# Suction floor cleaner for above-ground pools

**Who and why**
- Families with a vinyl-lined pool up to 5.5 m across and 1.35 m deep. Leaves and grit settle on the floor, and nobody wants to brush it every day.
- Sold online under several brands, 50,000 a year.

**What it is**
- A hydraulic cleaner on the suction hose of the pool's filter pump. It roams the floor by itself, with no electrical supply in or near the water.

**Performance**
- Works from 4 m³/h, with up to 0.3 bar of suction.
- Covers at least 2.5 m a minute, towing its hose.
- Rights itself under water after a fall.
- Picks up leaves and stones to 6 mm. Keeps floor debris of 2 mm and over, at least 0.2 litres, also when lifted out.

**Must fit**
- Push-on cuff of a 32 mm (1 1/4 inch) pool hose, 5.8 m long, which must not twist up.

**Limits**
- At most 600 × 230 × 310 mm and 1.2 kg dry, without hose.
- Packs, without hose, into 450 × 300 × 260 mm.

**Loads and surroundings**
- 100 N pull on the hose connection.
- Lifted out with water standing 0.5 m high inside.
- Chlorinated water and full sun.
- In normal running, nothing hard touches the liner, and it can't suck itself fast to the floor.
- A 1 m drop in its carton.

**Ownership**
- Emptying, first assembly and changing wearing parts need no tools, and nothing can be fitted wrongly.

**Maker**
- A plastics firm that moulds rigid and soft materials, welds, bonds, prints and assembles. Its suppliers offer extrusions, turned and pressed metal, castings, springs, fasteners and packaging.

The designer's answer:

## What the water can give

At 4 m³/h the pump moves 1.1 litres a second. In 5.8 m of 32 mm hose that is a 4.7 kg column at 1.4 m/s. The drive has to come from this flow.

| Drive | At the brief's limits | Verdict |
|---|---|---|
| Turbine, gears and wheels | Wheels pull only as hard as weight and grip allow: 2 N in water at a grip of 0.5 gives 1 N to tow the hose. Gears and bearings run in grit | Rejected |
| Valve that chokes the flow in pulses | The checked column tugs the cleaner toward its hose; no traction, gears or shaft | Chosen |

With a pulse every 0.3 s, 2.5 m a minute needs 12.5 mm a pulse. A light cleaner under water is therefore an asset. The tube leans 28° above the floor, so 88 % of a tug along it points forward. An upright tube would only lift the foot.

## A valve that is one soft tube

A rigid flapper would need a pivot and a seat. A soft silicone tube does the same job by folding. Its waist is 31 × 8 mm inside, or 195 mm², and leads into a pipe of 23 mm bore (415 mm²). At 4 m³/h the water runs at 5.7 m/s in the waist and 2.7 m/s in the pipe. The pressure regained is 1000 × 2.7 × (5.7 − 2.7) ≈ 8 kPa. The space around the tube opens into the outlet, so this difference squeezes the waist. I estimate that it folds at 2 to 4 kPa. A plain 24 mm bore would carry only 2.5 m/s, slower than the pipe, and would have no such difference to fold it.

When the waist shuts, the flow stops, suction outside rises and the waist opens. Five short ribs on each flat side help it back.

## Righting it

A wide foot alone can't lift a cleaner that lies on its side. A float drum sits high and a steel weight lower down, 122 mm apart in height. The 90 cm³ of air lifts 0.9 N, and the weight drum pulls down about as much. Lying sideways, that gives 0.9 N × 122 mm ≈ 0.1 N m, while adding almost nothing to the weight on the floor.

## Floor, inlet and filter

On the floor, only a soft TPU ring touches the liner. Gates 7.5 to 8 mm high at its sides and front let stones in and stop the foot from sealing. Low gates of 2.2 to 3.5 mm serve the tail. The plate's sole lies 8.5 mm up and rises toward the inlet; its finger tabs and ribs stay 3 mm or more off the floor. Through the 32 mm inlet the water runs at 1.4 m/s, well above the roughly 0.5 m/s at which a 6 mm stone sinks.

A flap over the inlet falls shut when the pump stops. The stepped filter has about 0.3 litres of room and 160 slots, at most 1.4 mm wide. They open some 25 cm², 13 times the waist.

## A tube the owner can take off

The tube must hold 100 N yet open by hand.

| Joint | Consequence |
|---|---|
| Push fit | Friction that holds 100 N also asks the owner for more than 100 N |
| Screws | Tool needed to change the valve |
| Bayonet, 58° | Chosen: lugs carry the pull, a 0.8 mm hump holds the angle |

The valve's conical lip is both spring and seal, pressed back 1.5 mm with an estimated 19 N. Each lug bears on about 11 × 1.7 mm: (100 + 19) N / 37 mm² ≈ 3 MPa. The valve comes out with the tube. With the tube off, the body is about 302 mm long and the tube assembly 374 mm, so they pack side by side.

## The hose end

A spigot turns endlessly under a collar. At 100 N its shoulder bears on about 370 mm², 0.27 MPa. Each of two screws takes 50 N on 2.9 × 2.9 mm of collar wall, 6 MPa. There is no motor or powered joint, so running friction is all that counts. An HDPE washer takes the inward thrust.

A soft TPU bumper ring is stretched 5 % over the collar's flange and grips it in a groove. Bare, this hard flange would travel about 280 mm ahead of the foot ring and could rub the liner at the walls. The bumper stands 2.5 mm proud and is 72 mm across; the foot is 200 mm wide, and no other hard piece ahead of it is wider than 59 mm. An upright wall at the side therefore meets only foot and bumper. Straight ahead it meets the hose's cuff, which reaches at least 32 mm further than the collar.

## Opening the bottom

Half a metre of water on the 149 mm opening weighs 4.9 kPa × 17,400 mm² = 85 N. Two clips with four barbs hold the plate. The barbs bear on 27 mm², 3 MPa. An estimated 8 N on each finger tab frees them. Four keys stop a plate that is turned wrongly well short of home; either of two opposite ways is right.

## Pieces and processes

At 50,000 a year moulds suit every shaped plastic piece. Acetal is out, because pool chlorine cracks it.

| Piece | Material | Process and what it asks |
|---|---|---|
| Body halves | ASA, for sun | Moulded, drawn sideways; solvent-cemented in a lap |
| Float and weight caps | ASA | Moulded with a melting ridge; ultrasonic weld |
| Ballast | Mild steel, zinc plated | Sawn bar, sealed in its drum |
| Diaphragm | Silicone | Moulded; parted on its flat faces, so no flash lies on the folds |
| Upper tube | PP | Moulded on two cores; tapered bore |
| Retaining ring, spigot, swivel collar | PP | Moulded; the collar needs slides for its screw holes |
| Thrust washer | HDPE | Moulded |
| Inner pipe | PP | Extruded tube, sawn |
| Foot ring, bumper ring, inlet flap | TPU | Moulded; the bumper's groove is stretched off its core |
| Base plate, filter | PVC | Moulded in a straight pull |

The body is parted on its middle plane because bayonet tracks and clip pockets would trap any core drawn along the tube or out of the dome. Both drums stay whole on the right half, so no cemented seam crosses their chambers.

PVC keeps the foot down. Some 0.25 kg of it weighs about 0.7 N in water; the same pieces in PP would float.

The only bought pieces are two 2.9 × 13 mm screws in 316 stainless. There are no cables; the hose pushes on.

## Assembly and service

1. Put the ballast in, weld both caps and cement the halves.
2. Push the pipe into the diaphragm and slide the retaining ring over the joint.
3. Fit washer, spigot and collar to the upper tube, drive the screws, stretch the bumper ring over the flange, then insert the valve from the other end.
4. Twist the tube into the body and stretch on the foot ring.
5. Snap the flap into the plate, set the filter on it and clip both in.

The owner unclips the plate to empty the filter, and reaches the diaphragm by untwisting the tube.

Two spares are sold only as sets fitted at the factory: the diaphragm with its pipe and retaining ring, and the upper tube with its whole swivel. Loose, the retaining ring would need an estimated 55 N by hand, wet, and could go on the wrong way round; the washer sits behind two screws. The sets change by hand, but cost more.

## Check against the brief

| Target | Verdict |
|---|---|
| 50,000 a year | Met: moulds, extruded tube and sawn bar suit it |
| Works from 4 m³/h, to 0.3 bar | To be tested; start estimated at about 3 m³/h |
| 2.5 m a minute with hose | To be tested, as is roaming: nothing in the model steers it, so turning away from a wall is left to the pull of the hose and the push of the wall |
| Rights itself | To be tested; 0.1 N m available on its side |
| Leaves, 6 mm stones | Openings met: 7.5 to 8 mm gates at sides and front, not at the tail; pickup to be tested |
| Keeps 2 mm debris, 0.2 litres | Met: 1.4 mm slots in the filter, 1.8 mm slits under the flap's forks, about 0.3 litres; the 4 mm vents draw from 104 mm above the floor |
| Keeps it when lifted out | To be tested |
| 32 mm cuff, no twisting | Cuff met: the seat tapers from 34.3 to 32 mm. Twisting to be tested: the swivel is endless, but suction adds drag |
| 600 × 230 × 310 mm, 1.2 kg | Met: 515 × 200 × 276 mm, about 0.9 kg |
| Carton | Met: about 374 × 272 × 228 mm side by side |
| 100 N pull; 0.5 m of water | To be tested: bearing pressures are at most 6 MPa by the sums above, but the cemented seam, screw threads and clips must be pulled |
| No hard contact, no sticking | Met on a flat floor, where the gates open about 14 cm², 7 times the waist, and, by the widths above, at upright walls; folds to be tested |
| Chlorine and sun | ASA chosen for sun; UV-stabilised grades of PP, HDPE, PVC and TPU, the last polyether-based, still have to be specified; life to be tested |
| No tools, no wrong fitting | Met for plate, filter and tube, for the bumper, which fits either way round, and for diaphragm and swivel, which come as fitted sets. The foot ring's notches fit the dome's tabs only one way round, but the force to stretch it on by hand has to be measured. Missed for the flap, which nothing stops from going on the wrong way round |
| 1 m drop | To be tested |

Weak spots:
- The flooded cleaner weighs only about 1 N, so trapped air matters. Two 4 mm holes under the fin vent it, but pass a few per cent of the flow round the filter.
- The diaphragm's folds strain by an estimated 21 to 24 % at 0.3 bar. It remains a wearing part.
- The swivel leaks a little water inward.
- Fine sand goes on to the pool's own filter.
- Out of the water, a tilt of about 9° tips the cleaner over toward its hose.

To be done before release; the model below doesn't have it yet:
1. Lock the flap into its forks for good at the factory, and sell plate and flap as one spare. How to close the forks without pinching the pins has to be worked out.

design.py (build123d, millimetres) builds the pieces and their assembly, and ends with product, the parts list, where each made piece names the folder of its shop programs. Its other words: bodies: what moves as one, the first standing still; joins: how the copies of a body hold; joints: a tree, each at 0 in the pose drawn; holds_by: the pair that keeps a setting, or hand, or load; stops: copies that meet at the end of a range; rolls: how it runs on the floor; order: each copy with the way it comes from, and how far; show: about six seconds of the product at work; along: threaded on before the wire is fixed; limbs: a latch, tab or flap that bends as part of its piece; yearly: how many are made in a year; spec: the ratings, loads, sizes and flows of such a product; turn: leaves its place by turning. Part 1 of 2:

FILE: design.py
"""Suction-side pool floor cleaner with a pulsing diaphragm. Its outside is symmetric about x = 0 but for the slant of the upper tube's wings, and its tube leans toward +y."""
import functools
import math

from build123d import *


WALL = 2.5
DRAFT = math.tan(math.radians(1))
LOW_DRAFT = math.tan(math.radians(0.6))
PLAY = 0.2

# Tube axis. A station (_S) is measured along it from the dome's axis; u is measured square to it, upward.
AXIS_Z, TILT = 40.5, 28
AXIS = Vector(0, math.cos(math.radians(TILT)), math.sin(math.radians(TILT)))
UP = Vector(1, 0, 0).cross(AXIS)
SIDE = Plane(origin=(0, 0, AXIS_Z), x_dir=AXIS, z_dir=(1, 0, 0))  # (s, u) in the middle plane
LEVEL = Plane(origin=(0, 0, AXIS_Z), x_dir=(1, 0, 0), z_dir=UP)  # (x, s) through the axis

# Dome
DOME_R, RIM_Z, SKIRT_Z, SHOULDER_Z, CROWN_Z, SHOULDER_R = 77, 14, 16.5, 45.5, 50, 11
DOME_IN = DOME_R - WALL
BOSS_AT, BOSS_R, BOSS_Z = (60.5, 4), 15, 46
TAB_ANGLE, TAB_W, TAB_H, TAB_R = -63, 15, 3, 80.3
BROW_W, BROW_H, BROW_OUT = 18, 2.6, 2.2
LAP_T, LAP_H, LAP_PLAY = 1.2, 2.5, 0.1  # the step along the seam that locates the body's halves and takes the solvent cement
STAY_X, STAY_Y, STAY_T = 43, 24, 1.6  # ribs that hold the filter down
KEY_X, KEY_Y, KEY_FLARE = 55, 45, 6  # four ribs in the skirt clock the base plate by flared slots, and stop it proud if it is turned
VENT_AT, VENT_D = (56, 104.3), 4  # holes under the fin let the air out of the neck

# A curve is its start, its heading there, and its tangent arcs (radius, degrees to the left).
# Neck: half of its egg-shaped plan (x, y), and the scoop in its flank (y, z) with its back wall (x, y)
NECK_Z, NECK_TOP, CREASE_R = 38, 118, 2
NECK_START, NECK_TURNS = (0, -68.5), [(28, 47), (100, 52), (56, 22)]
SCOOP_EDGE = ((-75, 59), 2, [(145, 18), (30, 64), (150, 10)])
SCOOP_BACK = [(17, -61), (39, -8)]

# Fin: its middle line (y, z), and half of its leaf-shaped plan (x, y)
FIN_LINE = ((-74, 43), 74.5, [(87, -63), (208, -13), (107, 32), (60, 64)])
FIN_PLAN = ((0, -69.2), 0, [(22, 19), (61, 46), (110, 45.8), (3000, 1.75)])
FIN_T, FIN_REACH, FIN_EDGE_R, SHEET_DRAFT = 3.4, 56, 0.8, 0.8
UNDER_FIN, OVER_FIN = [(160, 185), (160, 10), (-70, 10)], [(100, 190), (-90, 190), (-90, 40)]

# Float and weight drums: centre (y, z), radius, half length. With them the flooded cleaner weighs 1 N and rights itself.
FLOAT_AT, FLOAT_R, FLOAT_HALF, FLOAT_BORE = (134.5, 199.5), 28.5, 25, 25.5
WEIGHT_AT, WEIGHT_R, WEIGHT_HALF, WEIGHT_BORE = (194, 77), 15, 25, 12.8
CAP_T, CAP_LIP, CAP_LIP_T, DIRECTOR_H = 2.5, 3, 1.4, 0.4
PARTING_W, PARTING_H = 0.7, 0.2  # the mould's line round the float
STUB_L = 2.5  # both drums are whole on the right half, with stubs of the fin and struts that the left half meets
BALLAST_D, BALLAST_L = 20, 44.5

# Struts: half outlines (x, u) across the tube, the weight's strap and web (s, u), and the throat's gusset (x, s)
STRUT_S, STRUT_T = 202.5, 2.8
FLOAT_STRUT = [(0, 20), (24, 12), (19, 29), (17, 55), (14, 58), (0, 58)]
WEIGHT_STRUT = [(0, -20), (0, -62), (20.5, -62), (20.5, -45), (23.5, -12)]
STRAP_LINE, STRAP_HALF = ((144, -19), -29, [(200, -3), (62, -38)]), 14
WEB_OUTLINE, WEB_WINDOW = [(153, -25), (167, -37), (177, -54), (202, -55), (202, -25)], (188, -36, 19, 7)
GUSSET = [(18, 48), (35, 48), (35, 53), (23, 87), (18, 87)]

# Lower tube
THROAT_S, THROAT_R, TAPER_S, TUBE_S, TUBE_R = 48, 22.5, 77, 100, 27.4
SOCKET_S, MOUTH_S, SOCKET_R = 204, 224.9, 28.7
SEAT_S, SEAT_BORE, TUBE_BORE = 101, 19, 25.2  # the ledge that the diaphragm's lip presses on

# Bayonet: the diaphragm's lip springs two lugs back behind a hump in their tracks, with about 20 N
LOCK_S, LOCK_L, LOCK_R, LOCK_TURN, LOCK_HUMP = 220.5, 5, 26.9, 58, 0.8
LOCK_HEEL, LOCK_NOSE, LOCK_RAMP, LOCK_ENTRY = -3, -20, (6, 2.2), (1.4, 21.8)  # across the tube, y

# Upper tube
BEAD_S, BEAD_T, BEAD_R, UPPER_R, TOP_R, RIM_S, RIM_T, RIM_R, STUB_S = 226, 3, 29.3, 25, 22, 401, 3, 28, 420
UPPER_BORE, TOP_BORE, STUB_R, PAD_R = 22.85, 20.2, 22.2, 22.45
BARREL_S, BARREL_WALL, BARREL_LAND = 108.5, 1.9, 10  # it runs on down the lower tube as the valve's seamless barrel
WING_S, WING_U, WING_L, WING_H, WING_T, WING_ANGLE = 320, -1, 38, 6, 2.4, 13
GUIDE_S, GUIDE_T = 378, 1.4  # ribs that centre and stop the inner pipe

# Hose swivel
COLLAR_R, FLANGE_S, FLANGE_T, FLANGE_R, STEP_S, BUSH_S, BUSH_R = 25, 419, 3, 33.5, 428, 434, 20
SCREW_S, SCREW_X, SCREW_D, SCREW_L, PILOT_D = 411, 25.4, 2.9, 13, 2.3
EYE_R, EYE_BORE, EYE_H = 4.2, 3, 1.2
WASHER_T, JOURNAL_T, JOURNAL_R = 1.5, 2.6, 21.6
BUMPER_R, BUMPER_HALF, BUMPER_HOOK, BUMPER_GRIP = 36, 3.2, 1.5, 0.3  # a soft ring stretched over the flange keeps it off the pool's wall
SPIGOT_R, SPIGOT_TIP_R, SPIGOT_BORE, TIP_S = 17.3, 16, 14.9, 473  # takes the push-on cuff of a 32 mm (1 1/4 inch) pool hose
COLLAR_S, SPIGOT_S = RIM_S + RIM_T, STUB_S + WASHER_T
RACE_S, PILOT_X = SPIGOT_S + JOURNAL_T + 0.5, SCREW_X - SCREW_L - 0.8

# Valve: the pump's suction reaches the outside of the diaphragm along the inner pipe. From about 3 m3/h the fast water in
# the waist draws it shut; the stopped flow tugs the cleaner toward the hose, and the suction outside opens it again
SEAL_T, SEAL_R, PLUG_L, PLUG_GRIP, CUFF_GRIP = 3, 24.7, 7, 0.5, 0.5  # its collar plugs the barrel, and suction draws its flange onto the barrel's end
SPRING_ROOT_R, SPRING_ROOT_T, SPRING_TIP_R, SPRING_TIP_T, PRELOAD = 15.8, 3.5, 20.6, 2, 1.5  # its conical lip, drawn free
DIAPHRAGM_S = SEAT_S - PRELOAD
BORE_R, SKIN = 12, 2
BELL_S, CUFF_S, DIAPHRAGM_END, CUFF_R = 126, 198, 220, 15.2
WAIST = [(BELL_S, BORE_R, BORE_R), (140, 13.4, 8.8), (154, 15, 5), (166, 15.5, 4), (177, 14.6, 5.3), (188, 12.6, 8.7), (CUFF_S, 11, 11)]  # s, half width, half height inside
JAW_S, JAW_HALF, JAW_SHUT = WAIST[1][0], 6, 6.5  # the waist's walls bend from this station, by so many degrees
RIB_S, RIB_PITCH, RIB_T, RIBS = 174, 4, 1.8, 5
PIPE_S, PIPE_END, PIPE_D, PIPE_WALL = 202, 400, 25, 1  # extruded tube
KEEPER_S, KEEPER_L, KEEPER_T = 208, 8, 2
KEEPER_BORE, KEEPER_LAND = CUFF_R - 0.05, 2  # only this short land of the retaining ring squeezes the cuff
KEEPER_GRIP, KEEPER_BEAD = 0.2, 0.3  # the cuff's lighter grip on the pipe under that land, and its bead behind the ring

# Foot ring
FOOT_R, FOOT_H, FOOT_WALL, LEDGE_Z = 90, 18, 4.5, 11.8
FOOT_GRIP = 0.8  # it is stretched onto the dome, and the base plate traps its ledge
EDGE_Z, SOLE_R = 9, 88.5
RIDGES = [(83.5, FOOT_H), (86.2, 16.5), (88, 14.3), (89.2, 11.8), (FOOT_R, EDGE_Z)]
TERRACE_Y, TERRACE_R = 5, 86
LIP_Y, LIP_R, LIP_SOLE_R, LIP_EDGE_Z, LIP_TOP_Z, LIP_END_R = 9, 100, 99.6, 14.5, 17, 3
LIP_PLAN = [(-84, -5), (84, -5), (106, 11), (106, 120), (-106, 120), (-106, 11)]  # trims the lip's ends
SIDE_GATE = [(-42, 0), (-30, 7.5), (14, 8), (28, 0)]  # water, and a finger for the clip
TAIL_GATES = [(0, 18, 3.5), (15, 3.5, 2.2), (22, 3.5, 2.2)]  # x, width, height
LIP_GATE_ANGLE, LIP_GATE_W, LIP_GATE_H = 28, 24, 8
AIR_GATE_W, FINGER_R = 6, 87  # a narrow gate in the lip's middle, up to the roof, lets the air out; a fingertip has room beside each clip

# Base plate: its whole sole lies higher than the gates and rises to the inlet, so what passes a gate gets there
PLATE_Z, PLATE_T, PLATE_R, DISH_R, DISH_H, UPSTAND_Z, UPSTAND_T = 8.5, 4, 84, 58, 2, 25, 3
PLATE_TOP, BRIM_TOP, UPSTAND_R = PLATE_Z + PLATE_T, LEDGE_Z - 0.3, DOME_IN - 0.35  # suction lifts its brim onto the foot ring's ledge, which seals it
INLET_R, INLET_Z, INLET_T = 16, 26, 2.6
GRIP_Y, GRIP_Z, GRIP_T = (24, 46, 62), 3.5, 2.2  # two ribs along the way of travel to pull it out by: start, knee, end
CLIP_X, CLIP_W, CLIP_T, CLIP_ROOT_Z, CLIP_TIP_Z = 71.8, 28, 1.6, 35, 3
PULL_W, PULL_OUT, PULL_T = 15, 2.5, 1.4  # the clip's finger tab and its lip
BARB_Z, BARB_H, BARB_R, BARB_SIDE_PLAY = 17, 5.5, 75.6, 2
WELL_X, WELL_W, WELL_WALL, NEST_H = 66.6, 32, 2.1, 5

# Flap: its pins snap down into two open forks, and its tail lands flat on two ramps
HINGE_Y, FLAP_T, FLAP_R, FLAP_NECK, FLAP_TAIL, TAIL_T, PIN_D, FLAP_OPEN = -24, 2, 20, 18, 10, 3.5, 4, 55
HINGE_Z, FORK_X, FORK_W, FORK_ARM, FORK_HOOK, FORK_SLIT = INLET_Z + FLAP_T, FLAP_NECK / 2 + 0.3, 4.4, 2.3, 1.2, 1.5
RAMP_X, RAMP_T = 5, 2

# Filter: it keeps leaves, insects and grit; fine sand goes on to the pool's own filter
FILTER_RIM_R, FILTER_STEP_Z, FILTER_WALL, FILTER_TAPER = 64, 37, 3.2, 0.1
FILTER_TIERS = [(61, FILTER_STEP_Z, 80), (34.4, 58, 44), (28, 79, 36)]  # radius at the foot, height of the shoulder, slots
SLOT_W, SLOT_FOOT = 1, 5.5


def station(s):
    """The point of the tube's axis at station s."""
    return Vector(0, 0, AXIS_Z) + AXIS * s


def along(s):
    """The place of a piece whose z axis is the tube's, with its origin at station s."""
    return Location(station(s), (TILT - 90, 0, 0))


def turned(profile, zero=0, rounds=()):
    """A solid of revolution about z from its corners (r, z + zero); rounds: (corner, radius)."""
    corners = [(r, z - zero) for r, z in profile]
    with BuildPart() as solid:
        with BuildSketch(Plane.XZ) as section:
            Polygon(*corners, align=None)
            for corner, radius in rounds:
                fillet(section.vertices().sort_by_distance(corners[corner])[0], radius)
        revolve(axis=Axis.Z)
    return solid.part


def prism(plane, corners, amount, both=False):
    """A polygon on a plane, extruded along the plane's normal."""
    with BuildPart() as solid:
        with BuildSketch(plane):
            Polygon(*corners, align=None)
        extrude(amount=amount, dir=plane.z_dir, both=both)
    return solid.part


def blade(plane, corners, root):
    """A plate with that outline, which thins from its root along the plane's x for draft."""
    reach = max(x for x, _ in corners) + 1
    tip = root / 2 - reach * LOW_DRAFT
    across = Plane(origin=plane.origin, x_dir=plane.x_dir, z_dir=-plane.y_dir)
    return prism(plane, corners, root, True) & prism(across, [(0, -root / 2), (reach, -tip), (reach, tip), (0, root / 2)], 200, True)


def web(outline, x, thick, root, tip):
    """A plate across x with that outline (y, z), which thins from the height root to the height tip for draft."""
    thin = thick / 2 - abs(tip - root) * LOW_DRAFT
    return prism(Plane.YZ.offset(x), outline, thick, True) & prism(Plane.XZ, [(x - thick / 2, root), (x + thick / 2, root), (x + thin, tip), (x - thin, tip)], PLATE_R, True)


def arcs(start, heading, turns, left=0):
    """A curve of tangent arcs, moved by left to its left."""
    way = Vector(1, 0).rotate(Axis.Z, heading)
    spot = Vector(*start) + Vector(0, 0, 1).cross(way) * left
    with BuildLine() as curve:
        for radius, angle in turns:
            arc = JernArc(spot, way, radius - math.copysign(1, angle) * left, angle)
            spot, way = arc @ 1, arc % 1
    return curve.edges(), Vector(*start) + Vector(0, 0, 1).cross(Vector(1, 0).rotate(Axis.Z, heading)) * left, spot


def closed(curve, corners=(), left=0):
    """The face that a curve bounds when it is closed from its end through corners."""
    edges, first, last = arcs(*curve, left)
    spots = [last, *(Vector(*c) for c in corners), first]
    return Face(Wire([*edges, *(Edge.make_line(a, b) for a, b in zip(spots, spots[1:]))]))


def drawn(plane, face, amount, taper=0):
    """A flat face laid on a plane and extruded along its normal."""
    with BuildPart() as solid:
        with BuildSketch(plane):
            add(face)
        extrude(amount=amount, taper=taper)
    return solid.part


def band(plane, curve, thick, reach, under, over):
    """A curved sheet, thick to the right of a curve, that thins on both faces as it reaches out from the plane. under, over: corners clear of it on its right and left."""
    return drawn(plane, closed(curve, under), reach, SHEET_DRAFT) & drawn(plane, closed(curve, over, -thick), reach, SHEET_DRAFT)


def right_half(solid):
    return solid & Solid.make_box(200, 600, 600, Plane(origin=(0, -200, -200)))


def both_sides(half):
    return half + half.mirror(Plane.YZ)


def neck_plan():
    """Half of the neck's plan, closed by the arc that brings it back to the middle plane."""
    headings = [math.radians(sum(a for _, a in NECK_TURNS[:k])) for k in range(len(NECK_TURNS) + 1)]
    width = sum(r * (math.sin(b) - math.sin(a)) for (r, _), a, b in zip(NECK_TURNS, headings, headings[1:]))
    return NECK_START, 0, [*NECK_TURNS, (width / math.sin(headings[-1]), 180 - math.degrees(headings[-1]))]


def neck(wall):
    """The right half of the egg-shaped neck with its scoop, wall inside its skin."""
    (x0, y0), (x1, y1) = SCOOP_BACK
    out = (Vector(y1 - y0, x0 - x1).normalized() + Vector(0, 0, DRAFT)).normalized()
    back = Plane(origin=Vector(x0, y0, SCOOP_EDGE[0][1]) - out * wall, z_dir=out)
    with BuildPart() as scoop:
        add(drawn(Plane.YZ.offset(FIN_REACH), closed(SCOOP_EDGE, [(-80, 125)], -wall - 1), -FIN_REACH, 3))
        split(bisect_by=back)
    with BuildPart() as egg:
        half = closed(neck_plan(), left=wall)
        add(right_half(drawn(Plane.XY.offset(NECK_Z), half + half.mirror(Plane.YZ), NECK_TOP - NECK_Z, 0.6)))
        add(scoop.part, mode=Mode.SUBTRACT)
        if not wall:
            brim = [e for e in egg.edges(Select.NEW) if (e @ 0.5 - back.origin).dot(out) > 1 and (e @ 0.5).Z < NECK_TOP - 1]
            fillet(brim, CREASE_R)
        add(drawn(Plane.YZ, closed(FIN_LINE, UNDER_FIN, -(wall or 1)), FIN_REACH, SHEET_DRAFT), mode=Mode.INTERSECT)
    return egg.part


def boss(wall):
    """The flat-topped swelling in the dome's shoulder, over the base plate's clip."""
    r, top = BOSS_R - wall, BOSS_Z - wall
    return Location((*BOSS_AT, 30), (0, 1, 0)) * turned([(0, 0), (r, 0), (r - 0.6, top - 30), (0, top - 30)], rounds=[(2, 4 - wall)])


def fin():
    """The right half of the leaf."""
    with BuildPart() as leaf:
        add(band(Plane.YZ, FIN_LINE, FIN_T, FIN_REACH, UNDER_FIN, OVER_FIN))
        add(drawn(Plane.XY, closed(FIN_PLAN, [(0, FLOAT_AT[0])]), FLOAT_AT[1]), mode=Mode.INTERSECT)
        over = drawn(Plane.YZ, closed(FIN_LINE, OVER_FIN, -FIN_T / 2), FIN_REACH)
        fillet([e for e in leaf.edges() if (e @ 0.5).X > 1 and (e @ 0.5).Z < FLOAT_AT[1] - FLOAT_R and over.is_inside(e @ 0.5)], FIN_EDGE_R)
    return leaf.part


def crosswise(at, x=0):
    """The place of a piece whose z axis runs along x through (y, z)."""
    return Location((x, *at), (0, 90, 0))


def drum(r, half, edge, line=False):
    """A drum with draft from its middle; its left end is short by the cap. line: the mould's parting shows round it."""
    end = r - half * LOW_DRAFT
    middle = [(r, -PARTING_W / 2), (r + PARTING_H, 0), (r, PARTING_W / 2)] if line else [(r, 0)]
    return turned([(0, CAP_T - half), (end, CAP_T - half), *middle, (end, half), (0, half)], rounds=[(-2, edge)])


def drum_zones():
    """What lies left of the middle plane and still belongs to the right half: each drum with its stubs."""
    return [crosswise(at) * turned([(0, -half), (r + STUB_L - half * DRAFT, -half), (r + STUB_L, 0), (0, 0)])
            for at, r, half in ((FLOAT_AT, FLOAT_R, FLOAT_HALF), (WEIGHT_AT, WEIGHT_R, WEIGHT_HALF))]


def drum_room(bore, half):
    floor = half - WALL
    return turned([(0, -half), (bore + CAP_T * LOW_DRAFT, -half), (bore - 2 * floor * LOW_DRAFT, floor), (0, floor)], rounds=[(2, 0.6)])


def float_room():
    return crosswise(FLOAT_AT) * drum_room(FLOAT_BORE, FLOAT_HALF)


def weight_room():
    """The weight drum's bore, with four ribs that centre the ballast"""
    floor, mouth = WEIGHT_HALF - WALL, CAP_T + CAP_LIP + 0.5 - WEIGHT_HALF
    with BuildPart() as room:
        add(drum_room(WEIGHT_BORE, WEIGHT_HALF))
        with BuildSketch(Plane.XY.offset(floor + 0.5)):
            with PolarLocations(BALLAST_D / 2 + 2.05, 4, 45):
                Rectangle(4, 2.2)
        extrude(amount=floor + 0.5 - mouth, dir=(0, 0, -1), taper=0.55, mode=Mode.SUBTRACT)
    return crosswise(WEIGHT_AT) * room.part


def barb_pocket():
    """The blind pocket in the dome's skirt that the right clip of the base plate snaps into"""
    low, high, half = BARB_Z - 0.05, BARB_Z + BARB_H - 1.5, CLIP_W / 2 + BARB_SIDE_PLAY
    return prism(Plane.YZ, [(-half, low), (half, low), (half, high), (-half, high)], DOME_R) & Solid.make_cylinder(BARB_R + 0.3, CROWN_Z)


def vent():
    """The right air hole, through the neck's wall at its highest"""
    return crosswise(VENT_AT, 15) * Solid.make_cone(VENT_D / 2 + 0.2, VENT_D / 2 - 0.2, 22)


def notch(play):
    """The notch in the foot ring for the right tab of the dome's rim."""
    half, r = TAB_W / 2 + play, TAB_R + play
    with BuildPart() as gap:
        with BuildSketch(Plane.XY.offset(RIM_Z + 0.3)):
            Polygon((DOME_IN, -half), (r, -half), (r, half), (DOME_IN, half), align=None)
        extrude(amount=FOOT_H, taper=-1)
    return gap.part.rotate(Axis.Z, TAB_ANGLE)


def tab():
    """The right tab; its inner side runs out along x, the way the mould opens."""
    heel = Vector(DOME_R, -TAB_W / 2).rotate(Axis.Z, TAB_ANGLE)
    with BuildPart() as lug:
        with BuildSketch(Plane.YZ.offset(heel.X - 3)):
            with Locations((heel.Y, RIM_Z + 0.5)):
                Rectangle(TAB_W, TAB_H, align=(Align.MIN, Align.MIN))
        extrude(amount=TAB_W + 5, taper=1)
        add(notch(0), mode=Mode.INTERSECT)
    return lug.part


@functools.cache
def body_skin():
    """The outside of the body as one solid."""
    across = Plane(origin=station(STRUT_S), x_dir=(1, 0, 0), z_dir=-AXIS)
    with BuildPart() as half:
        add(right_half(turned([(0, RIM_Z - 0.1), (DOME_IN - 1, RIM_Z - 0.1), (DOME_R - 0.05, RIM_Z + 0.15), (DOME_R, SKIRT_Z), (DOME_R - 0.5, SHOULDER_Z), (0, CROWN_Z)], rounds=[(4, SHOULDER_R)])))
        add(neck(0))
        crease = [e for e in half.edges(Select.NEW) if (e @ 0.5).X > 1 and (e @ 0.5).Z > SHOULDER_Z - 1]
        fillet(crease, CREASE_R)
        add(boss(0))
        add(tab())
        with BuildSketch(Plane.XY.offset(FOOT_H + PLAY)):
            with Locations((DOME_R - 2, 0)):
                Ellipse(2 + BROW_OUT, BROW_W / 2 + 2)
        extrude(amount=BROW_H)
        add(right_half(along(0) * turned([(0, THROAT_S), (THROAT_R, THROAT_S), (THROAT_R, TAPER_S), (TUBE_R, TUBE_S), (SOCKET_R - 0.8, SOCKET_S - 1), (SOCKET_R, SOCKET_S - 0.4), (SOCKET_R, MOUTH_S - 0.2), (TUBE_BORE, MOUTH_S + 0.05), (0, MOUTH_S + 0.05)], rounds=[(2, 30), (3, 40)])))
        add(blade(LEVEL, GUSSET, STRUT_T))
        add(fin())
        add(blade(across, FLOAT_STRUT, STRUT_T))
        add(blade(across, WEIGHT_STRUT, STRUT_T))
        add(band(SIDE, STRAP_LINE, WALL, STRAP_HALF, [(130, -65), (125, -30)], [(190, -62), (190, -10), (145, -10)]))
        with BuildSketch(SIDE):
            Polygon(*WEB_OUTLINE, align=None)
            with Locations(WEB_WINDOW[:2]):
                SlotOverall(*WEB_WINDOW[2:], mode=Mode.SUBTRACT)
        extrude(amount=WALL / 2, dir=(1, 0, 0))
    with BuildPart() as skin:
        add(both_sides(half.part))
        add(crosswise(FLOAT_AT) * drum(FLOAT_R, FLOAT_HALF, 3, line=True))
        add(crosswise(WEIGHT_AT) * drum(WEIGHT_R, WEIGHT_HALF, 1.5))
    return skin.part


@functools.cache
def dome_room():
    """The room in dome and neck, open below"""
    with BuildPart() as half:
        add(right_half(turned([(0, 0), (DOME_IN + 0.6, 0), (DOME_IN + 0.6, RIM_Z), (DOME_IN, RIM_Z + 0.8), (DOME_IN - 0.5, SHOULDER_Z - WALL), (0, CROWN_Z - WALL)], rounds=[(4, SHOULDER_R - WALL)])))
        add([boss(WALL), barb_pocket()])
        add(neck(WALL))
        add(vent())
        eave = Plane(origin=(DOME_R, 0, CLIP_ROOT_Z + WELL_WALL + 2 * PLAY + STAY_T / 2), x_dir=(-1, 0, 0), z_dir=(0, 0, 1))  # shuts the gap over the clip's hood
        add(blade(eave, [(0, -WELL_W / 2 - 2), (DOME_R - WELL_X - 1, -WELL_W / 2), (DOME_R - WELL_X - 1, WELL_W / 2), (0, WELL_W / 2 + 2)], STAY_T + 0.1), mode=Mode.SUBTRACT)
        for y in (KEY_Y, -KEY_Y):
            wall = Plane(origin=(DOME_R, y, RIM_Z + 1), x_dir=(-1, 0, 0), z_dir=(0, 1, 0))
            add(blade(wall, [(0, -0.3), (DOME_R - KEY_X, 0), (DOME_R - KEY_X, UPSTAND_Z - RIM_Z), (0, UPSTAND_Z - RIM_Z + 3)], STAY_T + 0.5), mode=Mode.SUBTRACT)
        for y in (STAY_Y, -STAY_Y):
            wall = Plane(origin=(DOME_R, y, FILTER_STEP_Z + 2 * PLAY), x_dir=(-1, 0, 0), z_dir=(0, 1, 0))
            add(blade(wall, [(0, -0.5), (DOME_R - STAY_X, 0), (DOME_R - STAY_X + 3, CROWN_Z - FILTER_STEP_Z), (0, CROWN_Z - FILTER_STEP_Z)], STAY_T + 0.5), mode=Mode.SUBTRACT)
    return both_sides(half.part)


def bayonet(outline, r):
    """An outline (y, s) standing out to r on both sides of the tube; z is the station."""
    with BuildPart() as pair:
        with PolarLocations(0, 2):
            add(prism(Plane.YZ.offset(10), outline, r))
        add(turned([(UPPER_BORE + 1, SOCKET_S), (r, SOCKET_S), (r, MOUTH_S + 2), (UPPER_BORE + 1, MOUTH_S + 2)]), mode=Mode.INTERSECT)
    return pair.solids()


def lock_lugs():
    """The upper tube's lugs: a ramp at the nose draws the tube in, and a bevel at the heel lets it turn out over the hump."""
    low, (ramp, rise) = LOCK_S - LOCK_L, LOCK_RAMP
    return bayonet([(LOCK_NOSE, low), (LOCK_HEEL, low), (LOCK_HEEL, LOCK_S - LOCK_HUMP), (LOCK_HEEL - LOCK_HUMP, LOCK_S), (LOCK_NOSE + ramp, LOCK_S), (LOCK_NOSE, LOCK_S - rise)], LOCK_R)


def lock_tracks():
    """Their L-shaped tracks in the socket, clear of the seam."""
    low, top, hump, end, (near, far) = LOCK_S - LOCK_L - LOCK_HUMP - 0.3, LOCK_S + 0.02, LOCK_S - LOCK_HUMP, LOCK_NOSE - 0.3, LOCK_ENTRY
    return bayonet([(end, low), (far, low), (far, MOUTH_S + 1), (near, MOUTH_S + 1), (near, hump + 0.8), (near - 1.8, hump), (LOCK_HEEL + 0.3, hump), (LOCK_HEEL + 0.3 - LOCK_HUMP, top), (end, top)], LOCK_R + PLAY)


def tube_bore():
    """The corners (r, s) of the lower tube's bore, from the throat to the socket."""
    return [(THROAT_R - WALL - 0.4, THROAT_S - 4), (THROAT_R - WALL, TAPER_S), (TUBE_R - WALL - 0.2, TUBE_S - 0.5), (TUBE_BORE, SEAT_S + 1), (TUBE_BORE, MOUTH_S - 1.2)]


@functools.cache
def tube_room():
    """The bore with the ledge for the diaphragm's lip and the bayonet's tracks"""
    mouth = TUBE_BORE + 0.6
    with BuildPart() as bore:
        add(turned([(0, THROAT_S - 4), *tube_bore(), (mouth, MOUTH_S), (mouth, MOUTH_S + 1), (0, MOUTH_S + 1)]))
        add(turned([(SEAT_BORE, SEAT_S - WALL + 0.5), (TUBE_R, SEAT_S - WALL), (TUBE_R, SEAT_S + 0.2), (SEAT_BORE, SEAT_S - 0.1)]), mode=Mode.SUBTRACT)
        add(lock_tracks())
    return along(0) * bore.part


def seam_outline(depth):
    """The rooms of dome, neck and tube as the middle plane cuts them (y, z), grown by depth into the wall."""
    wall, lean = WALL - depth, (NECK_TOP - NECK_Z) * LOW_DRAFT
    _, tail, front = arcs(*neck_plan(), wall)
    skirt, shoulder = (DOME_R - wall, RIM_Z), (DOME_R - 0.5 - wall, SHOULDER_Z - wall)
    bore = [(s, side * (r + depth)) for side in (-1, 1) for r, s in tube_bore()[::-side]]
    with BuildSketch() as dome:
        Polygon((0, RIM_Z), skirt, shoulder, (0, CROWN_Z - wall), align=None)
        fillet(dome.vertices().sort_by_distance(shoulder)[0], SHOULDER_R - wall)
        mirror(about=Plane.YZ)
    with BuildSketch() as rooms:
        Polygon((tail.Y, NECK_Z), (front.Y, NECK_Z), (front.Y - lean, NECK_TOP), (tail.Y + lean, NECK_TOP), align=None)
        add(closed(FIN_LINE, UNDER_FIN, -wall), mode=Mode.INTERSECT)
        add(dome.sketch)
        with Locations(Location((0, AXIS_Z), TILT)):
            Polygon(*bore, align=None)
    return rooms.sketch


@functools.cache
def lap(recess):
    """An unbroken lip on the inner half of the wall, from the dome's rim to the socket's mouth, which stands out from the right half into the left; or the recess for it."""
    low, high, longer = (-0.3, LAP_T + LAP_PLAY, LAP_PLAY) if recess else (0.1, LAP_T, 0)
    with BuildPart() as step:
        with BuildSketch(Plane.YZ):
            add(seam_outline(high))
            add(seam_outline(low), mode=Mode.SUBTRACT)
        extrude(amount=LAP_H + 2 * longer, dir=(-1, 0, 0))
        split(bisect_by=Plane.XY.offset(RIM_Z + 2 - longer))
        split(bisect_by=Plane(origin=station(MOUTH_S - 2 + longer), z_dir=-AXIS))
    return step.part


@functools.cache
def whole_body():
    """Dome, neck, fin, drums and lower tube. One moulding would need a slanted slide, so it is parted along its middle line and cemented"""
    with BuildPart() as body:
        add(body_skin())
        add(dome_room(), mode=Mode.SUBTRACT)
        add(tube_room(), mode=Mode.SUBTRACT)
        add([float_room(), weight_room()], mode=Mode.SUBTRACT)
    return body.part


def right_zone():
    return Solid.make_box(200, 600, 600, Plane(origin=(0, -200, -200))) + drum_zones()


def make_right_body():
    with BuildPart() as half:
        add(whole_body())
        add(right_zone(), mode=Mode.INTERSECT)
        add(lap(False))
    return half.part


def make_left_body():
    with BuildPart() as half:
        add(whole_body())
        add(right_zone(), mode=Mode.SUBTRACT)
        add(lap(True), mode=Mode.SUBTRACT)
    return half.part


def cap(r, half, bore):
    """A drum's cap. Its lip locates it, and its ridge is the energy director, drawn before the ultrasonic weld melts it."""
    edge, lip = r - half * LOW_DRAFT, bore - LAP_PLAY
    ridge = (edge + bore) / 2
    with BuildPart() as lid:
        add(turned([(0, -CAP_T), (edge - 0.05, -CAP_T), (edge, 0), (ridge + DIRECTOR_H, 0), (ridge, DIRECTOR_H), (ridge - DIRECTOR_H, 0), (lip, 0), (lip - 0.05, CAP_LIP - 0.5), (lip - 0.5, CAP_LIP),
                    (lip - CAP_LIP_T, CAP_LIP), (lip - CAP_LIP_T - 0.1, 0), (0, 0)], rounds=[(1, 1.5)]))
    return lid.part


def make_float_cap():
    return cap(FLOAT_R, FLOAT_HALF, FLOAT_BORE)


def make_weight_cap():
    return cap(WEIGHT_R, WEIGHT_HALF, WEIGHT_BORE)


def make_ballast():
    with BuildPart() as slug:
        Cylinder(BALLAST_D / 2, BALLAST_L, align=(Align.CENTER, Align.CENTER, Align.MIN))
    return slug.part


def upper_tube_skin():
    """The upper tube's outside, with its origin at the barrel's end. The lower tube guides it there and in the socket, 100 apart."""
    land, plug = TUBE_BORE - 0.3, TUBE_BORE - PLAY
    slim = UPPER_BORE + (TOP_BORE - UPPER_BORE) * (SOCKET_S - BARREL_S) / (RIM_S - BARREL_S) + BARREL_WALL
    with BuildPart() as skin:
        add(turned([(0, BARREL_S), (land - 0.4, BARREL_S), (land, BARREL_S + 1), (land, BARREL_S + BARREL_LAND), (slim, SOCKET_S), (plug, SOCKET_S + 5),
                    (plug, BEAD_S - 0.05), (BEAD_R, BEAD_S + 0.2), (BEAD_R, BEAD_S + BEAD_T), (UPPER_R, BEAD_S + BEAD_T + 0.3),
                    (TOP_R, RIM_S - 0.3), (RIM_R, RIM_S), (RIM_R, COLLAR_S - 0.3), (STUB_R, COLLAR_S + 0.05), (STUB_R, STUB_S - 0.6), (STUB_R - 0.5, STUB_S), (0, STUB_S)],
                   BARREL_S, [(7, 0.6), (8, 1.2), (9, 1), (10, 1), (11, 0.8), (12, 0.8)]))
        with Locations((0, 0, -BARREL_S)):
            add(lock_lugs())
        with Locations((0, 0, SCREW_S - BARREL_S)):  # pads fill the collar's play under the screws
            add(Solid.make_cylinder(SCREW_D + 0.3, 2 * COLLAR_R, Plane.YZ.offset(-COLLAR_R)) & Solid.make_cylinder(PAD_R, 10, Plane.XY.offset(-5)))
        with PolarLocations(0, 2):
            add(wing())
    return skin.part


def wing():
    """One of the two small slanted wings by which the upper tube is turned."""
    root = (UPPER_R + TOP_R) / 2 - 0.3
    slant = Plane(origin=(0, -WING_U, WING_S - BARREL_S), x_dir=(1, 0, 0), z_dir=(0, -math.cos(math.radians(WING_ANGLE)), -math.sin(math.radians(WING_ANGLE))))
    with BuildPart() as tab_:
        with BuildSketch(slant):
            with BuildLine():
                edge = Spline((root - 1.2, -WING_L / 2), (root + WING_H, -3), (root - 1.2, WING_L / 2))
                Line(edge @ 1, edge @ 0)
            make_face()
        extrude(amount=WING_T, both=True)
        add(blade(slant, [(0, -WING_L), (40, -WING_L), (40, WING_L), (0, WING_L)], WING_T + 0.4), mode=Mode.INTERSECT)
    return tab_.part


def upper_tube_room(past=1):
    """Its bore, with four ribs that centre and stop the inner pipe and two bosses for the screws"""
    pipe, stop = PIPE_D / 2 + 0.3, SCREW_S - PIPE_END
    down = Plane(origin=(0, 0, SCREW_S - BARREL_S), x_dir=(0, 0, -1), z_dir=(0, -1, 0))
    rib = [(0, pipe - 2.3), (stop, pipe - 2), (stop, pipe), (stop + 8, pipe + 0.2), (SCREW_S - GUIDE_S, TOP_R - 0.5), (0, TOP_R - 0.5)]
    with BuildPart() as bore:
        add(turned([(0, BARREL_S - past), (UPPER_BORE + 0.3, BARREL_S - past), (UPPER_BORE + 0.3, BARREL_S), (UPPER_BORE, BARREL_S + 0.6), (TOP_BORE, RIM_S), (TOP_BORE - 0.15, SCREW_S), (TOP_BORE, STUB_S), (TOP_BORE, STUB_S + past), (0, STUB_S + past)], BARREL_S))
        with PolarLocations(0, 4, 45):
            add(blade(down, rib, GUIDE_T + 0.5), mode=Mode.SUBTRACT)
        with Locations(*[Location((side * (PILOT_X - 1.2), 0, SCREW_S - BARREL_S), (0, side * 90, 0)) for side in (1, -1)]):
            Cone(SCREW_D, SCREW_D + 0.3, TOP_R - PILOT_X + 1, align=(Align.CENTER, Align.CENTER, Align.MIN), mode=Mode.SUBTRACT)
    return bore.part


def pilot(side):
    """The blind pilot hole of a swivel screw."""
    return Location((side * PILOT_X, 0, SCREW_S - BARREL_S), (0, side * 90, 0)) * Solid.make_cone(PILOT_D / 2 - 0.11, PILOT_D / 2 + 0.03, SCREW_L)


def make_upper_tube():
    with BuildPart() as tube:
        add(upper_tube_skin())
        add(upper_tube_room(), mode=Mode.SUBTRACT)
        add([pilot(1), pilot(-1)], mode=Mode.SUBTRACT)
    return tube.part


def screw_hole(side, reach=EYE_H + 1):
    """A swivel screw's clearance hole in the collar, and the recess for its head."""
    hole, inside = SCREW_D / 2 + 0.15, TOP_R - 1 - SCREW_X
    return Location((side * SCREW_X, 0, SCREW_S - COLLAR_S), (0, side * 90, 0)) * turned([(0, inside), (hole, inside), (hole, 0), (EYE_BORE, 0), (EYE_BORE + reach * DRAFT, reach), (0, reach)])


def eye():
    """The raised eye round the right screw's head."""
    z, top = SCREW_S - COLLAR_S, FLANGE_S - COLLAR_S + 1
    with BuildPart() as pad:
        with BuildSketch(Plane.YZ.offset(COLLAR_R - 1.5)):
            with BuildLine():
                nose = ThreePointArc((-EYE_R, z), (0, z - EYE_R), (EYE_R, z))
                Polyline(nose @ 1, (EYE_R + 0.3, top), (-EYE_R - 0.3, top), nose @ 0)
            make_face()
        extrude(amount=EYE_R, dir=(1, 0, 0))
        split(bisect_by=Plane(origin=(SCREW_X + EYE_H, 0, z), z_dir=(-1, 0, DRAFT)))
    return pad.part


def make_swivel_collar():
    seat, bush = STUB_R + 0.15, SPIGOT_R + 0.3
    with BuildPart() as collar:
        add(turned([(seat + 0.8, COLLAR_S), (COLLAR_R - 0.2, COLLAR_S), (COLLAR_R, FLANGE_S), (FLANGE_R, FLANGE_S), (FLANGE_R - 0.1, FLANGE_S + FLANGE_T), (COLLAR_R, FLANGE_S + FLANGE_T), (COLLAR_R - 0.2, STEP_S - 1),
                    (BUSH_R, STEP_S - 1), (BUSH_R - 0.2, BUSH_S), (bush, BUSH_S), (bush + 0.1, RACE_S + 0.4), (bush + 0.5, RACE_S), (seat, RACE_S), (seat + 0.22, COLLAR_S + 0.6)],
                   COLLAR_S, [(2, 1), (4, 0.6), (5, 1), (6, 1.5), (7, 0.8), (8, 1)]))
        add([eye(), eye().mirror(Plane.YZ)])
        add([screw_hole(1), screw_hole(-1)], mode=Mode.SUBTRACT)
    return collar.part


def make_bumper_ring():
    """Its groove grips the collar's flange. Its origin is its middle, and it fits either way round."""
    hook, groove, slot = FLANGE_R - BUMPER_HOOK, FLANGE_R - BUMPER_GRIP, (FLANGE_T + PLAY) / 2
    with BuildPart() as bumper:
        add(turned([(hook, -BUMPER_HALF), (BUMPER_R - 0.05, -BUMPER_HALF), (BUMPER_R, 0), (BUMPER_R - 0.05, BUMPER_HALF), (hook, BUMPER_HALF),
                    (hook, slot), (groove, slot), (groove, -slot), (hook, -slot)], rounds=[(0, 0.8), (1, 2), (3, 2), (4, 0.8)]))
    return bumper.part


def make_spigot():
    top = SPIGOT_S + JOURNAL_T
    with BuildPart() as spigot:
        add(turned([(SPIGOT_BORE + 1, SPIGOT_S), (JOURNAL_R, SPIGOT_S), (JOURNAL_R - 0.1, top), (SPIGOT_R, top), (SPIGOT_R - 0.15, BUSH_S + 2), (SPIGOT_TIP_R, TIP_S), (SPIGOT_TIP_R - 2.1, TIP_S), (SPIGOT_BORE, SPIGOT_S + 1)],
                   SPIGOT_S, [(2, 0.4), (3, 0.3), (5, 1.5)]))
    return spigot.part


def make_thrust_washer():
    with BuildPart() as washer:
        with BuildSketch():
            Circle(TOP_R)
            Circle(SPIGOT_R, mode=Mode.SUBTRACT)
        extrude(amount=WASHER_T)
    return washer.part


def make_screw():
    with BuildPart() as screw:
        add(turned([(0, -SCREW_L), (0.3, -SCREW_L), (SCREW_D / 2, 2.3 - SCREW_L), (SCREW_D / 2, 0), (2.75, 0), (2.75, 1.4), (1.8, 2.4), (0, 2.4)]))
        with BuildSketch(Plane.XY.offset(2.4)):
            Rectangle(2.8, 0.7)
            Rectangle(0.7, 2.8)
        extrude(amount=-1.4, mode=Mode.SUBTRACT)
    return screw.part


def waist(skin):
    """The diaphragm's flattened middle, skin outside its bore."""
    with BuildPart() as middle:
        for s, wide, high in WAIST:
            with BuildSketch(Plane.XY.offset(s - DIAPHRAGM_S)):
                Ellipse(wide + skin + 0.01, high + skin)
        loft()
    return middle.part


@functools.cache
def diaphragm_skin():
    front, plug, bead = BARREL_S - SEAL_T, UPPER_BORE - 0.2, UPPER_BORE + PLUG_GRIP
    beads = [corner for s in (BARREL_S + 2.5, BARREL_S + 5.3) for corner in ((plug, s - 1), (bead, s), (plug, s + 1))]
    with BuildPart() as skin:
        add(waist(SKIN))
        add(turned([(0, DIAPHRAGM_S), (SPRING_TIP_R + SPRING_TIP_T - 0.6, DIAPHRAGM_S), (SPRING_TIP_R + SPRING_TIP_T, DIAPHRAGM_S + 1.8), (SPRING_ROOT_R + SPRING_ROOT_T, front), (SEAL_R - 0.5, front), (SEAL_R, front + 0.5), (SEAL_R, BARREL_S), (plug, BARREL_S),
                    *beads, (plug - 0.6, BARREL_S + PLUG_L), (BORE_R + 6, BARREL_S + PLUG_L + 0.5), (BORE_R + SKIN + 0.5, BELL_S - 2), (BORE_R + SKIN + 0.5, BELL_S + 1), (0, BELL_S + 1)], DIAPHRAGM_S, [(3, 0.4)]))
        add(turned([(0, CUFF_S - 1), (CUFF_R - 1.4, CUFF_S - 1), (CUFF_R, PIPE_S - 1), (CUFF_R, KEEPER_S - 2.5), (CUFF_R + 1, KEEPER_S - 2), (CUFF_R + 1, KEEPER_S), (CUFF_R, KEEPER_S), (CUFF_R, KEEPER_S + KEEPER_L),
                    (CUFF_R + KEEPER_BEAD, KEEPER_S + KEEPER_L + 0.5), (CUFF_R - 0.8, DIAPHRAGM_END), (0, DIAPHRAGM_END)], DIAPHRAGM_S))
        with BuildPart(mode=Mode.PRIVATE) as ribs:  # short ribs that spring the waist open again
            with BuildSketch(Plane.XY.offset(RIB_S - DIAPHRAGM_S)):
                with GridLocations(RIB_PITCH, 0, RIBS, 1):
                    Rectangle(RIB_T, 2 * CUFF_R + 2)
            extrude(amount=PIPE_S - RIB_S)
            add(turned([(0, RIB_S), (6, RIB_S), (CUFF_R - 0.4, RIB_S + 13), (CUFF_R - 0.4, PIPE_S), (0, PIPE_S)], DIAPHRAGM_S), mode=Mode.INTERSECT)
        add(ribs.part)
    return skin.part


@functools.cache
def diaphragm_room(past=1):
    grip, eased = PIPE_D / 2 - CUFF_GRIP, PIPE_D / 2 - KEEPER_GRIP
    with BuildPart() as bore:
        add(waist(0))
        add(turned([(0, DIAPHRAGM_S - past), (SPRING_TIP_R, DIAPHRAGM_S - past), (SPRING_TIP_R, DIAPHRAGM_S), (SPRING_ROOT_R, BARREL_S - SEAL_T - 0.5), (SPRING_ROOT_R - 0.5, BARREL_S + PLUG_L - 1),
                    (BORE_R + 0.3, BELL_S - 2), (BORE_R + 0.3, BELL_S + 0.5), (0, BELL_S + 0.5)], DIAPHRAGM_S))
        add(turned([(0, CUFF_S - 0.5), (WAIST[-1][1] + 0.2, CUFF_S - 0.5), (WAIST[-1][1] + 0.2, PIPE_S), (grip, PIPE_S), (grip, KEEPER_S), (eased, KEEPER_S + KEEPER_L / 2),
                    (eased, DIAPHRAGM_END - 1), (grip + 0.7, DIAPHRAGM_END), (grip + 0.7, DIAPHRAGM_END + past), (0, DIAPHRAGM_END + past)], DIAPHRAGM_S))
    return bore.part


def make_diaphragm():
    with BuildPart() as diaphragm:
        add(diaphragm_skin())
        add(diaphragm_room(), mode=Mode.SUBTRACT)
    return diaphragm.part


def make_retaining_ring():
    """It is pushed on wet, by hand, wide end first: a long cone leads it over the cuff."""
    bore = KEEPER_BORE
    with BuildPart() as ring:
        add(turned([(bore + 0.7, 0), (bore + KEEPER_T + 0.1, 0), (bore + KEEPER_T, KEEPER_L), (bore - 0.05, KEEPER_L), (bore + 0.05, KEEPER_L - KEEPER_LAND)]))
    return ring.part


def make_inner_pipe():
    with BuildPart() as pipe:
        with BuildSketch():
            Circle(PIPE_D / 2)
            Circle(PIPE_D / 2 - PIPE_WALL, mode=Mode.SUBTRACT)
        extrude(amount=PIPE_END - PIPE_S)
    return pipe.part


def lip():
    """The foot ring's wider lip on the hose side."""
    with BuildPart() as wide:
        with BuildSketch(Plane.XY.offset(EDGE_Z)):
            Polygon(*LIP_PLAN, align=None)
        extrude(amount=FOOT_H, both=True, taper=25)
        with Locations((0, LIP_Y)):
            add(turned([(0, 0), (LIP_SOLE_R, 0), (LIP_R, EDGE_Z), (LIP_R - 0.4, LIP_EDGE_Z), (TERRACE_R - 2, LIP_TOP_Z), (0, LIP_TOP_Z)], rounds=[(3, 4)]), mode=Mode.INTERSECT)
        fillet([e for e in wide.edges() if (e @ 0.5).Y < LIP_Y and abs((e @ 0.5).X) > TERRACE_R and (e @ 0.5).Z > EDGE_Z + 0.5], LIP_END_R)
    return wide.part


@functools.cache
def foot_skin():
    with BuildPart() as skin:
        with BuildSketch(Plane.XZ):
            with BuildLine():
                Polyline(RIDGES[-1], (SOLE_R, 0), (0, 0), (0, FOOT_H), RIDGES[0])
                for a, b in zip(RIDGES, RIDGES[1:]):
                    SagittaArc(a, b, 0.25)
            make_face()
        revolve(axis=Axis.Z)
        with Locations((0, TERRACE_Y)):
            add(turned([(0, 10), (TERRACE_R + 0.6, 10), (TERRACE_R, FOOT_H), (0, FOOT_H)], rounds=[(2, 1.2)]))
        add(lip())
    return skin.part

@functools.cache
def foot_underside():
    """The recess for the base plate, the hollow in the lip, the gates that let water and dirt in, and the room for a finger at each clip."""
    outer = SOLE_R - 2.7
    gate = lambda x, w, h: [(x - w / 2 - h / 2, -1), (x + w / 2 + h / 2, -1), (x + w / 2 - h / 2, h), (x - w / 2 + h / 2, h)]
    with BuildPart() as gates:
        add(prism(Plane.YZ, [(SIDE_GATE[0][0], -1), *SIDE_GATE, (SIDE_GATE[-1][0], -1)], LIP_R + 5, True))
        for x, w, h in TAIL_GATES:
            add([prism(Plane.XZ, gate(side * x, w, h), FOOT_R + 5) for side in ((1, -1) if x else (1,))])
        add([prism(Plane.XZ, gate(0, LIP_GATE_W, LIP_GATE_H), -LIP_R - 15).rotate(Axis.Z, side * LIP_GATE_ANGLE) for side in (1, -1)])
        add(prism(Plane.XZ, [(-AIR_GATE_W / 2 - 0.5, -1), (AIR_GATE_W / 2 + 0.5, -1), (AIR_GATE_W / 2, LEDGE_Z - 0.3), (-AIR_GATE_W / 2, LEDGE_Z - 0.3)], -LIP_R - 15))
        Cylinder(outer - 2, 2 * FOOT_H, mode=Mode.SUBTRACT)
    finger = turned([(0, 0), (FINGER_R, 0), (FINGER_R - 0.3, LEDGE_Z - 0.5), (FINGER_R - 3, RIM_Z + PLAY), (0, RIM_Z + PLAY)]) & tapered(WELL_W / 2 + 1, 0, FOOT_H)
    with BuildPart() as hollow:
        with Locations((0, LIP_Y)):
            add(turned([(0, 0), (LIP_SOLE_R - 3.2, 0), (LIP_SOLE_R - 3.5, LIP_EDGE_Z - 3.5), (TERRACE_R - 2, LEDGE_Z), (0, LEDGE_Z)], rounds=[(2, 1.5)]))
        Cone(SOLE_R - 0.4, SOLE_R + 0.4, 2 * FOOT_H, mode=Mode.SUBTRACT)
        with BuildSketch():
            Polygon(*[(x, y + FOOT_WALL + 1) for x, y in LIP_PLAN], align=None)
        extrude(amount=FOOT_H, taper=2, mode=Mode.INTERSECT)
        add(turned([(0, -1), (outer, -1), (outer - 0.3, LEDGE_Z), (0, LEDGE_Z)], rounds=[(2, 1)]))
        add(gates.part)
        add([finger, finger.mirror(Plane.YZ)])
    return hollow.part


def make_foot_ring():
    with BuildPart() as ring:
        add(foot_skin())
        add(foot_underside(), mode=Mode.SUBTRACT)
        add(turned([(0, 0), (DOME_IN, 0), (DOME_IN + 0.1, RIM_Z), (DOME_R - FOOT_GRIP - 0.15, RIM_Z), (DOME_R - FOOT_GRIP, FOOT_H - 1.2), (DOME_R + 0.7, FOOT_H), (DOME_R + 0.7, FOOT_H + 1), (0, FOOT_H + 1)]), mode=Mode.SUBTRACT)
        add(both_sides(notch(PLAY)), mode=Mode.SUBTRACT)
    return ring.part


def tapered(half, low, high, way=1):
    """A slab along x, half wide at z = low, that narrows upward for draft; way -1: it widens."""
    top = half - way * (high - low) * LOW_DRAFT
    return prism(Plane.YZ, [(-half, low), (half, low), (top, high), (-top, high)], FOOT_R)


def clip_face(z):
    """The x of the right well's outer face, which its clip continues."""
    return CLIP_X + (CLIP_ROOT_Z - z) * LOW_DRAFT


def well():
    """The hood that the right clip hangs in. The dome's skirt shuts its open side, so that no dirt passes the filter."""
    top, back = CLIP_ROOT_Z + WELL_WALL, WELL_X - WELL_WALL
    with BuildPart() as hood:
        add(prism(Plane.XZ, [(back, PLATE_TOP), (clip_face(PLATE_TOP), PLATE_TOP), (clip_face(top), top), (back + 0.4, top)], WELL_W, True))
        add(tapered(WELL_W / 2 + WELL_WALL, PLATE_TOP, top), mode=Mode.INTERSECT)
        Cone(UPSTAND_R + 0.1, UPSTAND_R - 1, top, align=(Align.CENTER, Align.CENTER, Align.MIN), mode=Mode.INTERSECT)
    return hood.part


def well_room():
    """The room in the hood, and the notch in the plate's rim where a finger reaches the clip."""
    outline = [(WELL_X, 0), (PLATE_R + 2, 0), (PLATE_R + 1.5, CLIP_ROOT_Z), (WELL_X + 0.4, CLIP_ROOT_Z)]
    return prism(Plane.XZ, outline, WELL_W, True) & tapered(WELL_W / 2, 0, CLIP_ROOT_Z)


def pull_lane():
    """The width of the right clip's finger tab, which stays open between the barbs for the steel that forms its lip."""
    return tapered(PULL_W / 2, CLIP_TIP_Z - 1, CLIP_ROOT_Z + 2, -1)


def clip():
    """The right clip. A pull on the plate swings its two barbs into their pocket; 8 N on its tab let them go, and the same finger draws the plate out by the lip."""
    root, back, lip_z = CLIP_ROOT_Z + 1, CLIP_X - CLIP_T, CLIP_TIP_Z + PULL_T
    out = clip_face(lip_z) + PULL_OUT
    outline = [(clip_face(CLIP_TIP_Z) - CLIP_T, CLIP_TIP_Z), (out, CLIP_TIP_Z), (out, lip_z), (clip_face(lip_z + 0.3), lip_z + 0.3), (clip_face(root), root), (back - 1.5, root), (back - 1.5, CLIP_ROOT_Z), (back, CLIP_ROOT_Z)]
    with BuildPart() as barbs:
        add(turned([(0, BARB_Z), (BARB_R, BARB_Z), (BARB_R, BARB_Z + 0.5), (CLIP_X + 0.6, BARB_Z + BARB_H), (0, BARB_Z + BARB_H)]))
        add(tapered(CLIP_W / 2 - 0.2, BARB_Z, BARB_Z + BARB_H), mode=Mode.INTERSECT)
        split(bisect_by=Plane.YZ.offset(CLIP_X - CLIP_T / 2))
        add(pull_lane(), mode=Mode.SUBTRACT)
    with BuildPart() as leg:
        with BuildSketch(Plane.XZ) as side:
            Polygon(*outline, align=None)
            fillet([side.vertices().sort_by_distance(outline[k])[0] for k in (0, 1, 7)], 0.8)
        extrude(amount=CLIP_W, both=True)
        add(tapered(CLIP_W / 2, BARB_Z, root, -1) + pull_lane(), mode=Mode.INTERSECT)
        add(barbs.part)
    return leg.part


def inlet():
    """The dished sole of the base plate, and its bell-mouthed inlet."""
    return turned([(0, PLATE_Z), (DISH_R, PLATE_Z), (INLET_R + 0.3, PLATE_Z + DISH_H + 0.2), (INLET_R, INLET_Z), (0, INLET_Z)], rounds=[(2, 4)])


def grips():
    """The two ribs under the sole. Their outer ends ramp up, so that they ride over a fold in the liner."""
    (start, knee, end), root = GRIP_Y, PLATE_TOP - 0.2
    rib = web([(start, root), (start + 1.5, GRIP_Z), (knee, GRIP_Z), (end, PLATE_Z + 0.5), (end, root)], 0, GRIP_T, root, GRIP_Z - 1)
    return [rib, rib.mirror(Plane.XZ)]


def key_slots():
    """The two flared slots on the upstand's right side, which find the skirt's keys from 5 degrees either way."""
    half, knee = STAY_T / 2 + 0.4, UPSTAND_Z - KEY_FLARE
    outline = [(-half, RIM_Z), (half, RIM_Z), (half + 0.1, knee), (half + KEY_FLARE, UPSTAND_Z + 1), (-half - KEY_FLARE, UPSTAND_Z + 1), (-half - 0.1, knee)]
    inside = Solid.make_cylinder(UPSTAND_R - UPSTAND_T - 2, CROWN_Z)
    return [Location((0, y, 0)) * prism(Plane.YZ, outline, DOME_R) - inside for y in (KEY_Y, -KEY_Y)]


def about_hinge(corners):
    """Corners (y, z) that are measured from the flap's hinge."""
    return [(HINGE_Y + y, HINGE_Z + z) for y, z in corners]


def fork():
    """The right fork: a cradle in front, and behind it a spring arm with a hook and a lead-in. Its throat is 0.8 under the pin."""
    r, root = PIN_D / 2 + PLAY, PLATE_TOP - HINGE_Z
    back, front, nose = -r - FORK_ARM, r + 2, FORK_HOOK - r
    outline = [(back - 0.3, root), (front + 0.3, root), (front, 3.6), (r + 1, 3.6), (r + 0.05, 1.5), (r, -r), (nose, -r), (nose, 2.7), (nose - 1.8, 4.8), (back, 4.8)]
    return web(about_hinge(outline), FORK_X + FORK_W / 2, FORK_W, PLATE_TOP, HINGE_Z + 6)


def fork_slit():
    """The slit that frees the fork's arm, and through which its hook is moulded from below; it is about as narrow as the filter's slots."""
    r, root = PIN_D / 2 + PLAY, PLATE_Z - 1 - HINGE_Z
    outline = [(-r - 0.22, root), (FORK_SLIT - r + 0.22, root), (FORK_SLIT - r, r + 0.05), (-r, r - FORK_HOOK)]
    return web(about_hinge(outline), FORK_X + FORK_W / 2, FORK_W + 0.4, PLATE_Z - 1, HINGE_Z + 6)


def ramp():
    """The right ramp behind the inlet, on which the open flap's tail lies with its whole length."""
    high, low = [tuple(Vector(-t, -FLAP_T).rotate(Axis.Z, FLAP_OPEN))[:2] for t in (2, FLAP_TAIL + 1.5)]
    root, wall = PLATE_TOP - HINGE_Z, -HINGE_Y - INLET_R - 0.6
    return web(about_hinge([(low[0] - 0.3, root), (wall, root), (wall, high[1]), high, low]), RAMP_X, RAMP_T, PLATE_TOP, INLET_Z)


def make_base_plate():
    with BuildPart() as plate:
        add(turned([(0, PLATE_Z), (PLATE_R, PLATE_Z), (PLATE_R - 0.03, BRIM_TOP), (UPSTAND_R, BRIM_TOP), (UPSTAND_R - 0.5, UPSTAND_Z - 1), (UPSTAND_R - 1.1, UPSTAND_Z), (UPSTAND_R - UPSTAND_T + 0.3, UPSTAND_Z),
                    (UPSTAND_R - UPSTAND_T, PLATE_TOP), (DISH_R, PLATE_TOP), (INLET_R + INLET_T + 0.3, PLATE_TOP + DISH_H), (INLET_R + INLET_T, INLET_Z), (0, INLET_Z)], rounds=[(7, 0.8), (9, 1.2)]))
        add(inlet(), mode=Mode.SUBTRACT)
        nest, top = FILTER_RIM_R + 0.3, PLATE_TOP + NEST_H  # the ring that centres the filter, which fits any way round
        add(turned([(nest, PLATE_TOP), (nest + WELL_WALL, PLATE_TOP), (nest + WELL_WALL - 0.1, top), (nest + 1.2, top), (nest + 0.1, top - 2)]))
        add(grips())
        for solid, mode in ((well(), Mode.ADD), (well_room(), Mode.SUBTRACT), (clip(), Mode.ADD), (fork(), Mode.ADD), (fork_slit(), Mode.SUBTRACT), (ramp(), Mode.ADD), *((slot, Mode.SUBTRACT) for slot in key_slots())):
            add([solid, solid.mirror(Plane.YZ)], mode=mode)
    return plate.part


def make_flap():
    """Its origin is the middle of its hinge. Tail and neck are thicker than the leaf, to bear the stop."""
    top, end = TAIL_T - FLAP_T, FORK_X + FORK_W
    with BuildPart() as flap:
        with BuildSketch():
            with Locations((0, -HINGE_Y)):
                Circle(FLAP_R)
        extrude(amount=-FLAP_T)
        add(prism(Plane.YZ, [(-FLAP_TAIL, -FLAP_T), (-HINGE_Y, -FLAP_T), (-HINGE_Y, 0), (FLAP_TAIL, top), (0.2 - FLAP_TAIL, top), (-FLAP_TAIL, 0)], FLAP_NECK / 2, True))
        with Locations(Location((0, 0, 0), (0, 90, 0))):
            add(turned([(0, -end), (PIN_D / 2 - 0.4, -end), (PIN_D / 2, 0.4 - end), (PIN_D / 2, end - 0.4), (PIN_D / 2 - 0.4, end), (0, end)]))
    return flap.part


def filter_tiers():
    """Each tier's radius at its foot and its shoulder, the heights of both over the rim's underside, and its slots."""
    feet = [PLATE_TOP, *(z for _, z, _ in FILTER_TIERS)]
    return [(r, r - (z - foot) * FILTER_TAPER, foot - PLATE_TOP, z - PLATE_TOP, slots) for (r, z, slots), foot in zip(FILTER_TIERS, feet)]


def filter_room():
    """The room in the filter, where the dirt stays."""
    steps = [corner for wide, narrow, low, high, _ in filter_tiers() for corner in ((wide - FILTER_WALL + 0.2, max(low - FILTER_WALL, 0)), (narrow - FILTER_WALL + 0.2, high - FILTER_WALL))]
    return turned([(0, 0), *steps, (0, steps[-1][1])], rounds=[(3, 2.5), (5, 1.5)])
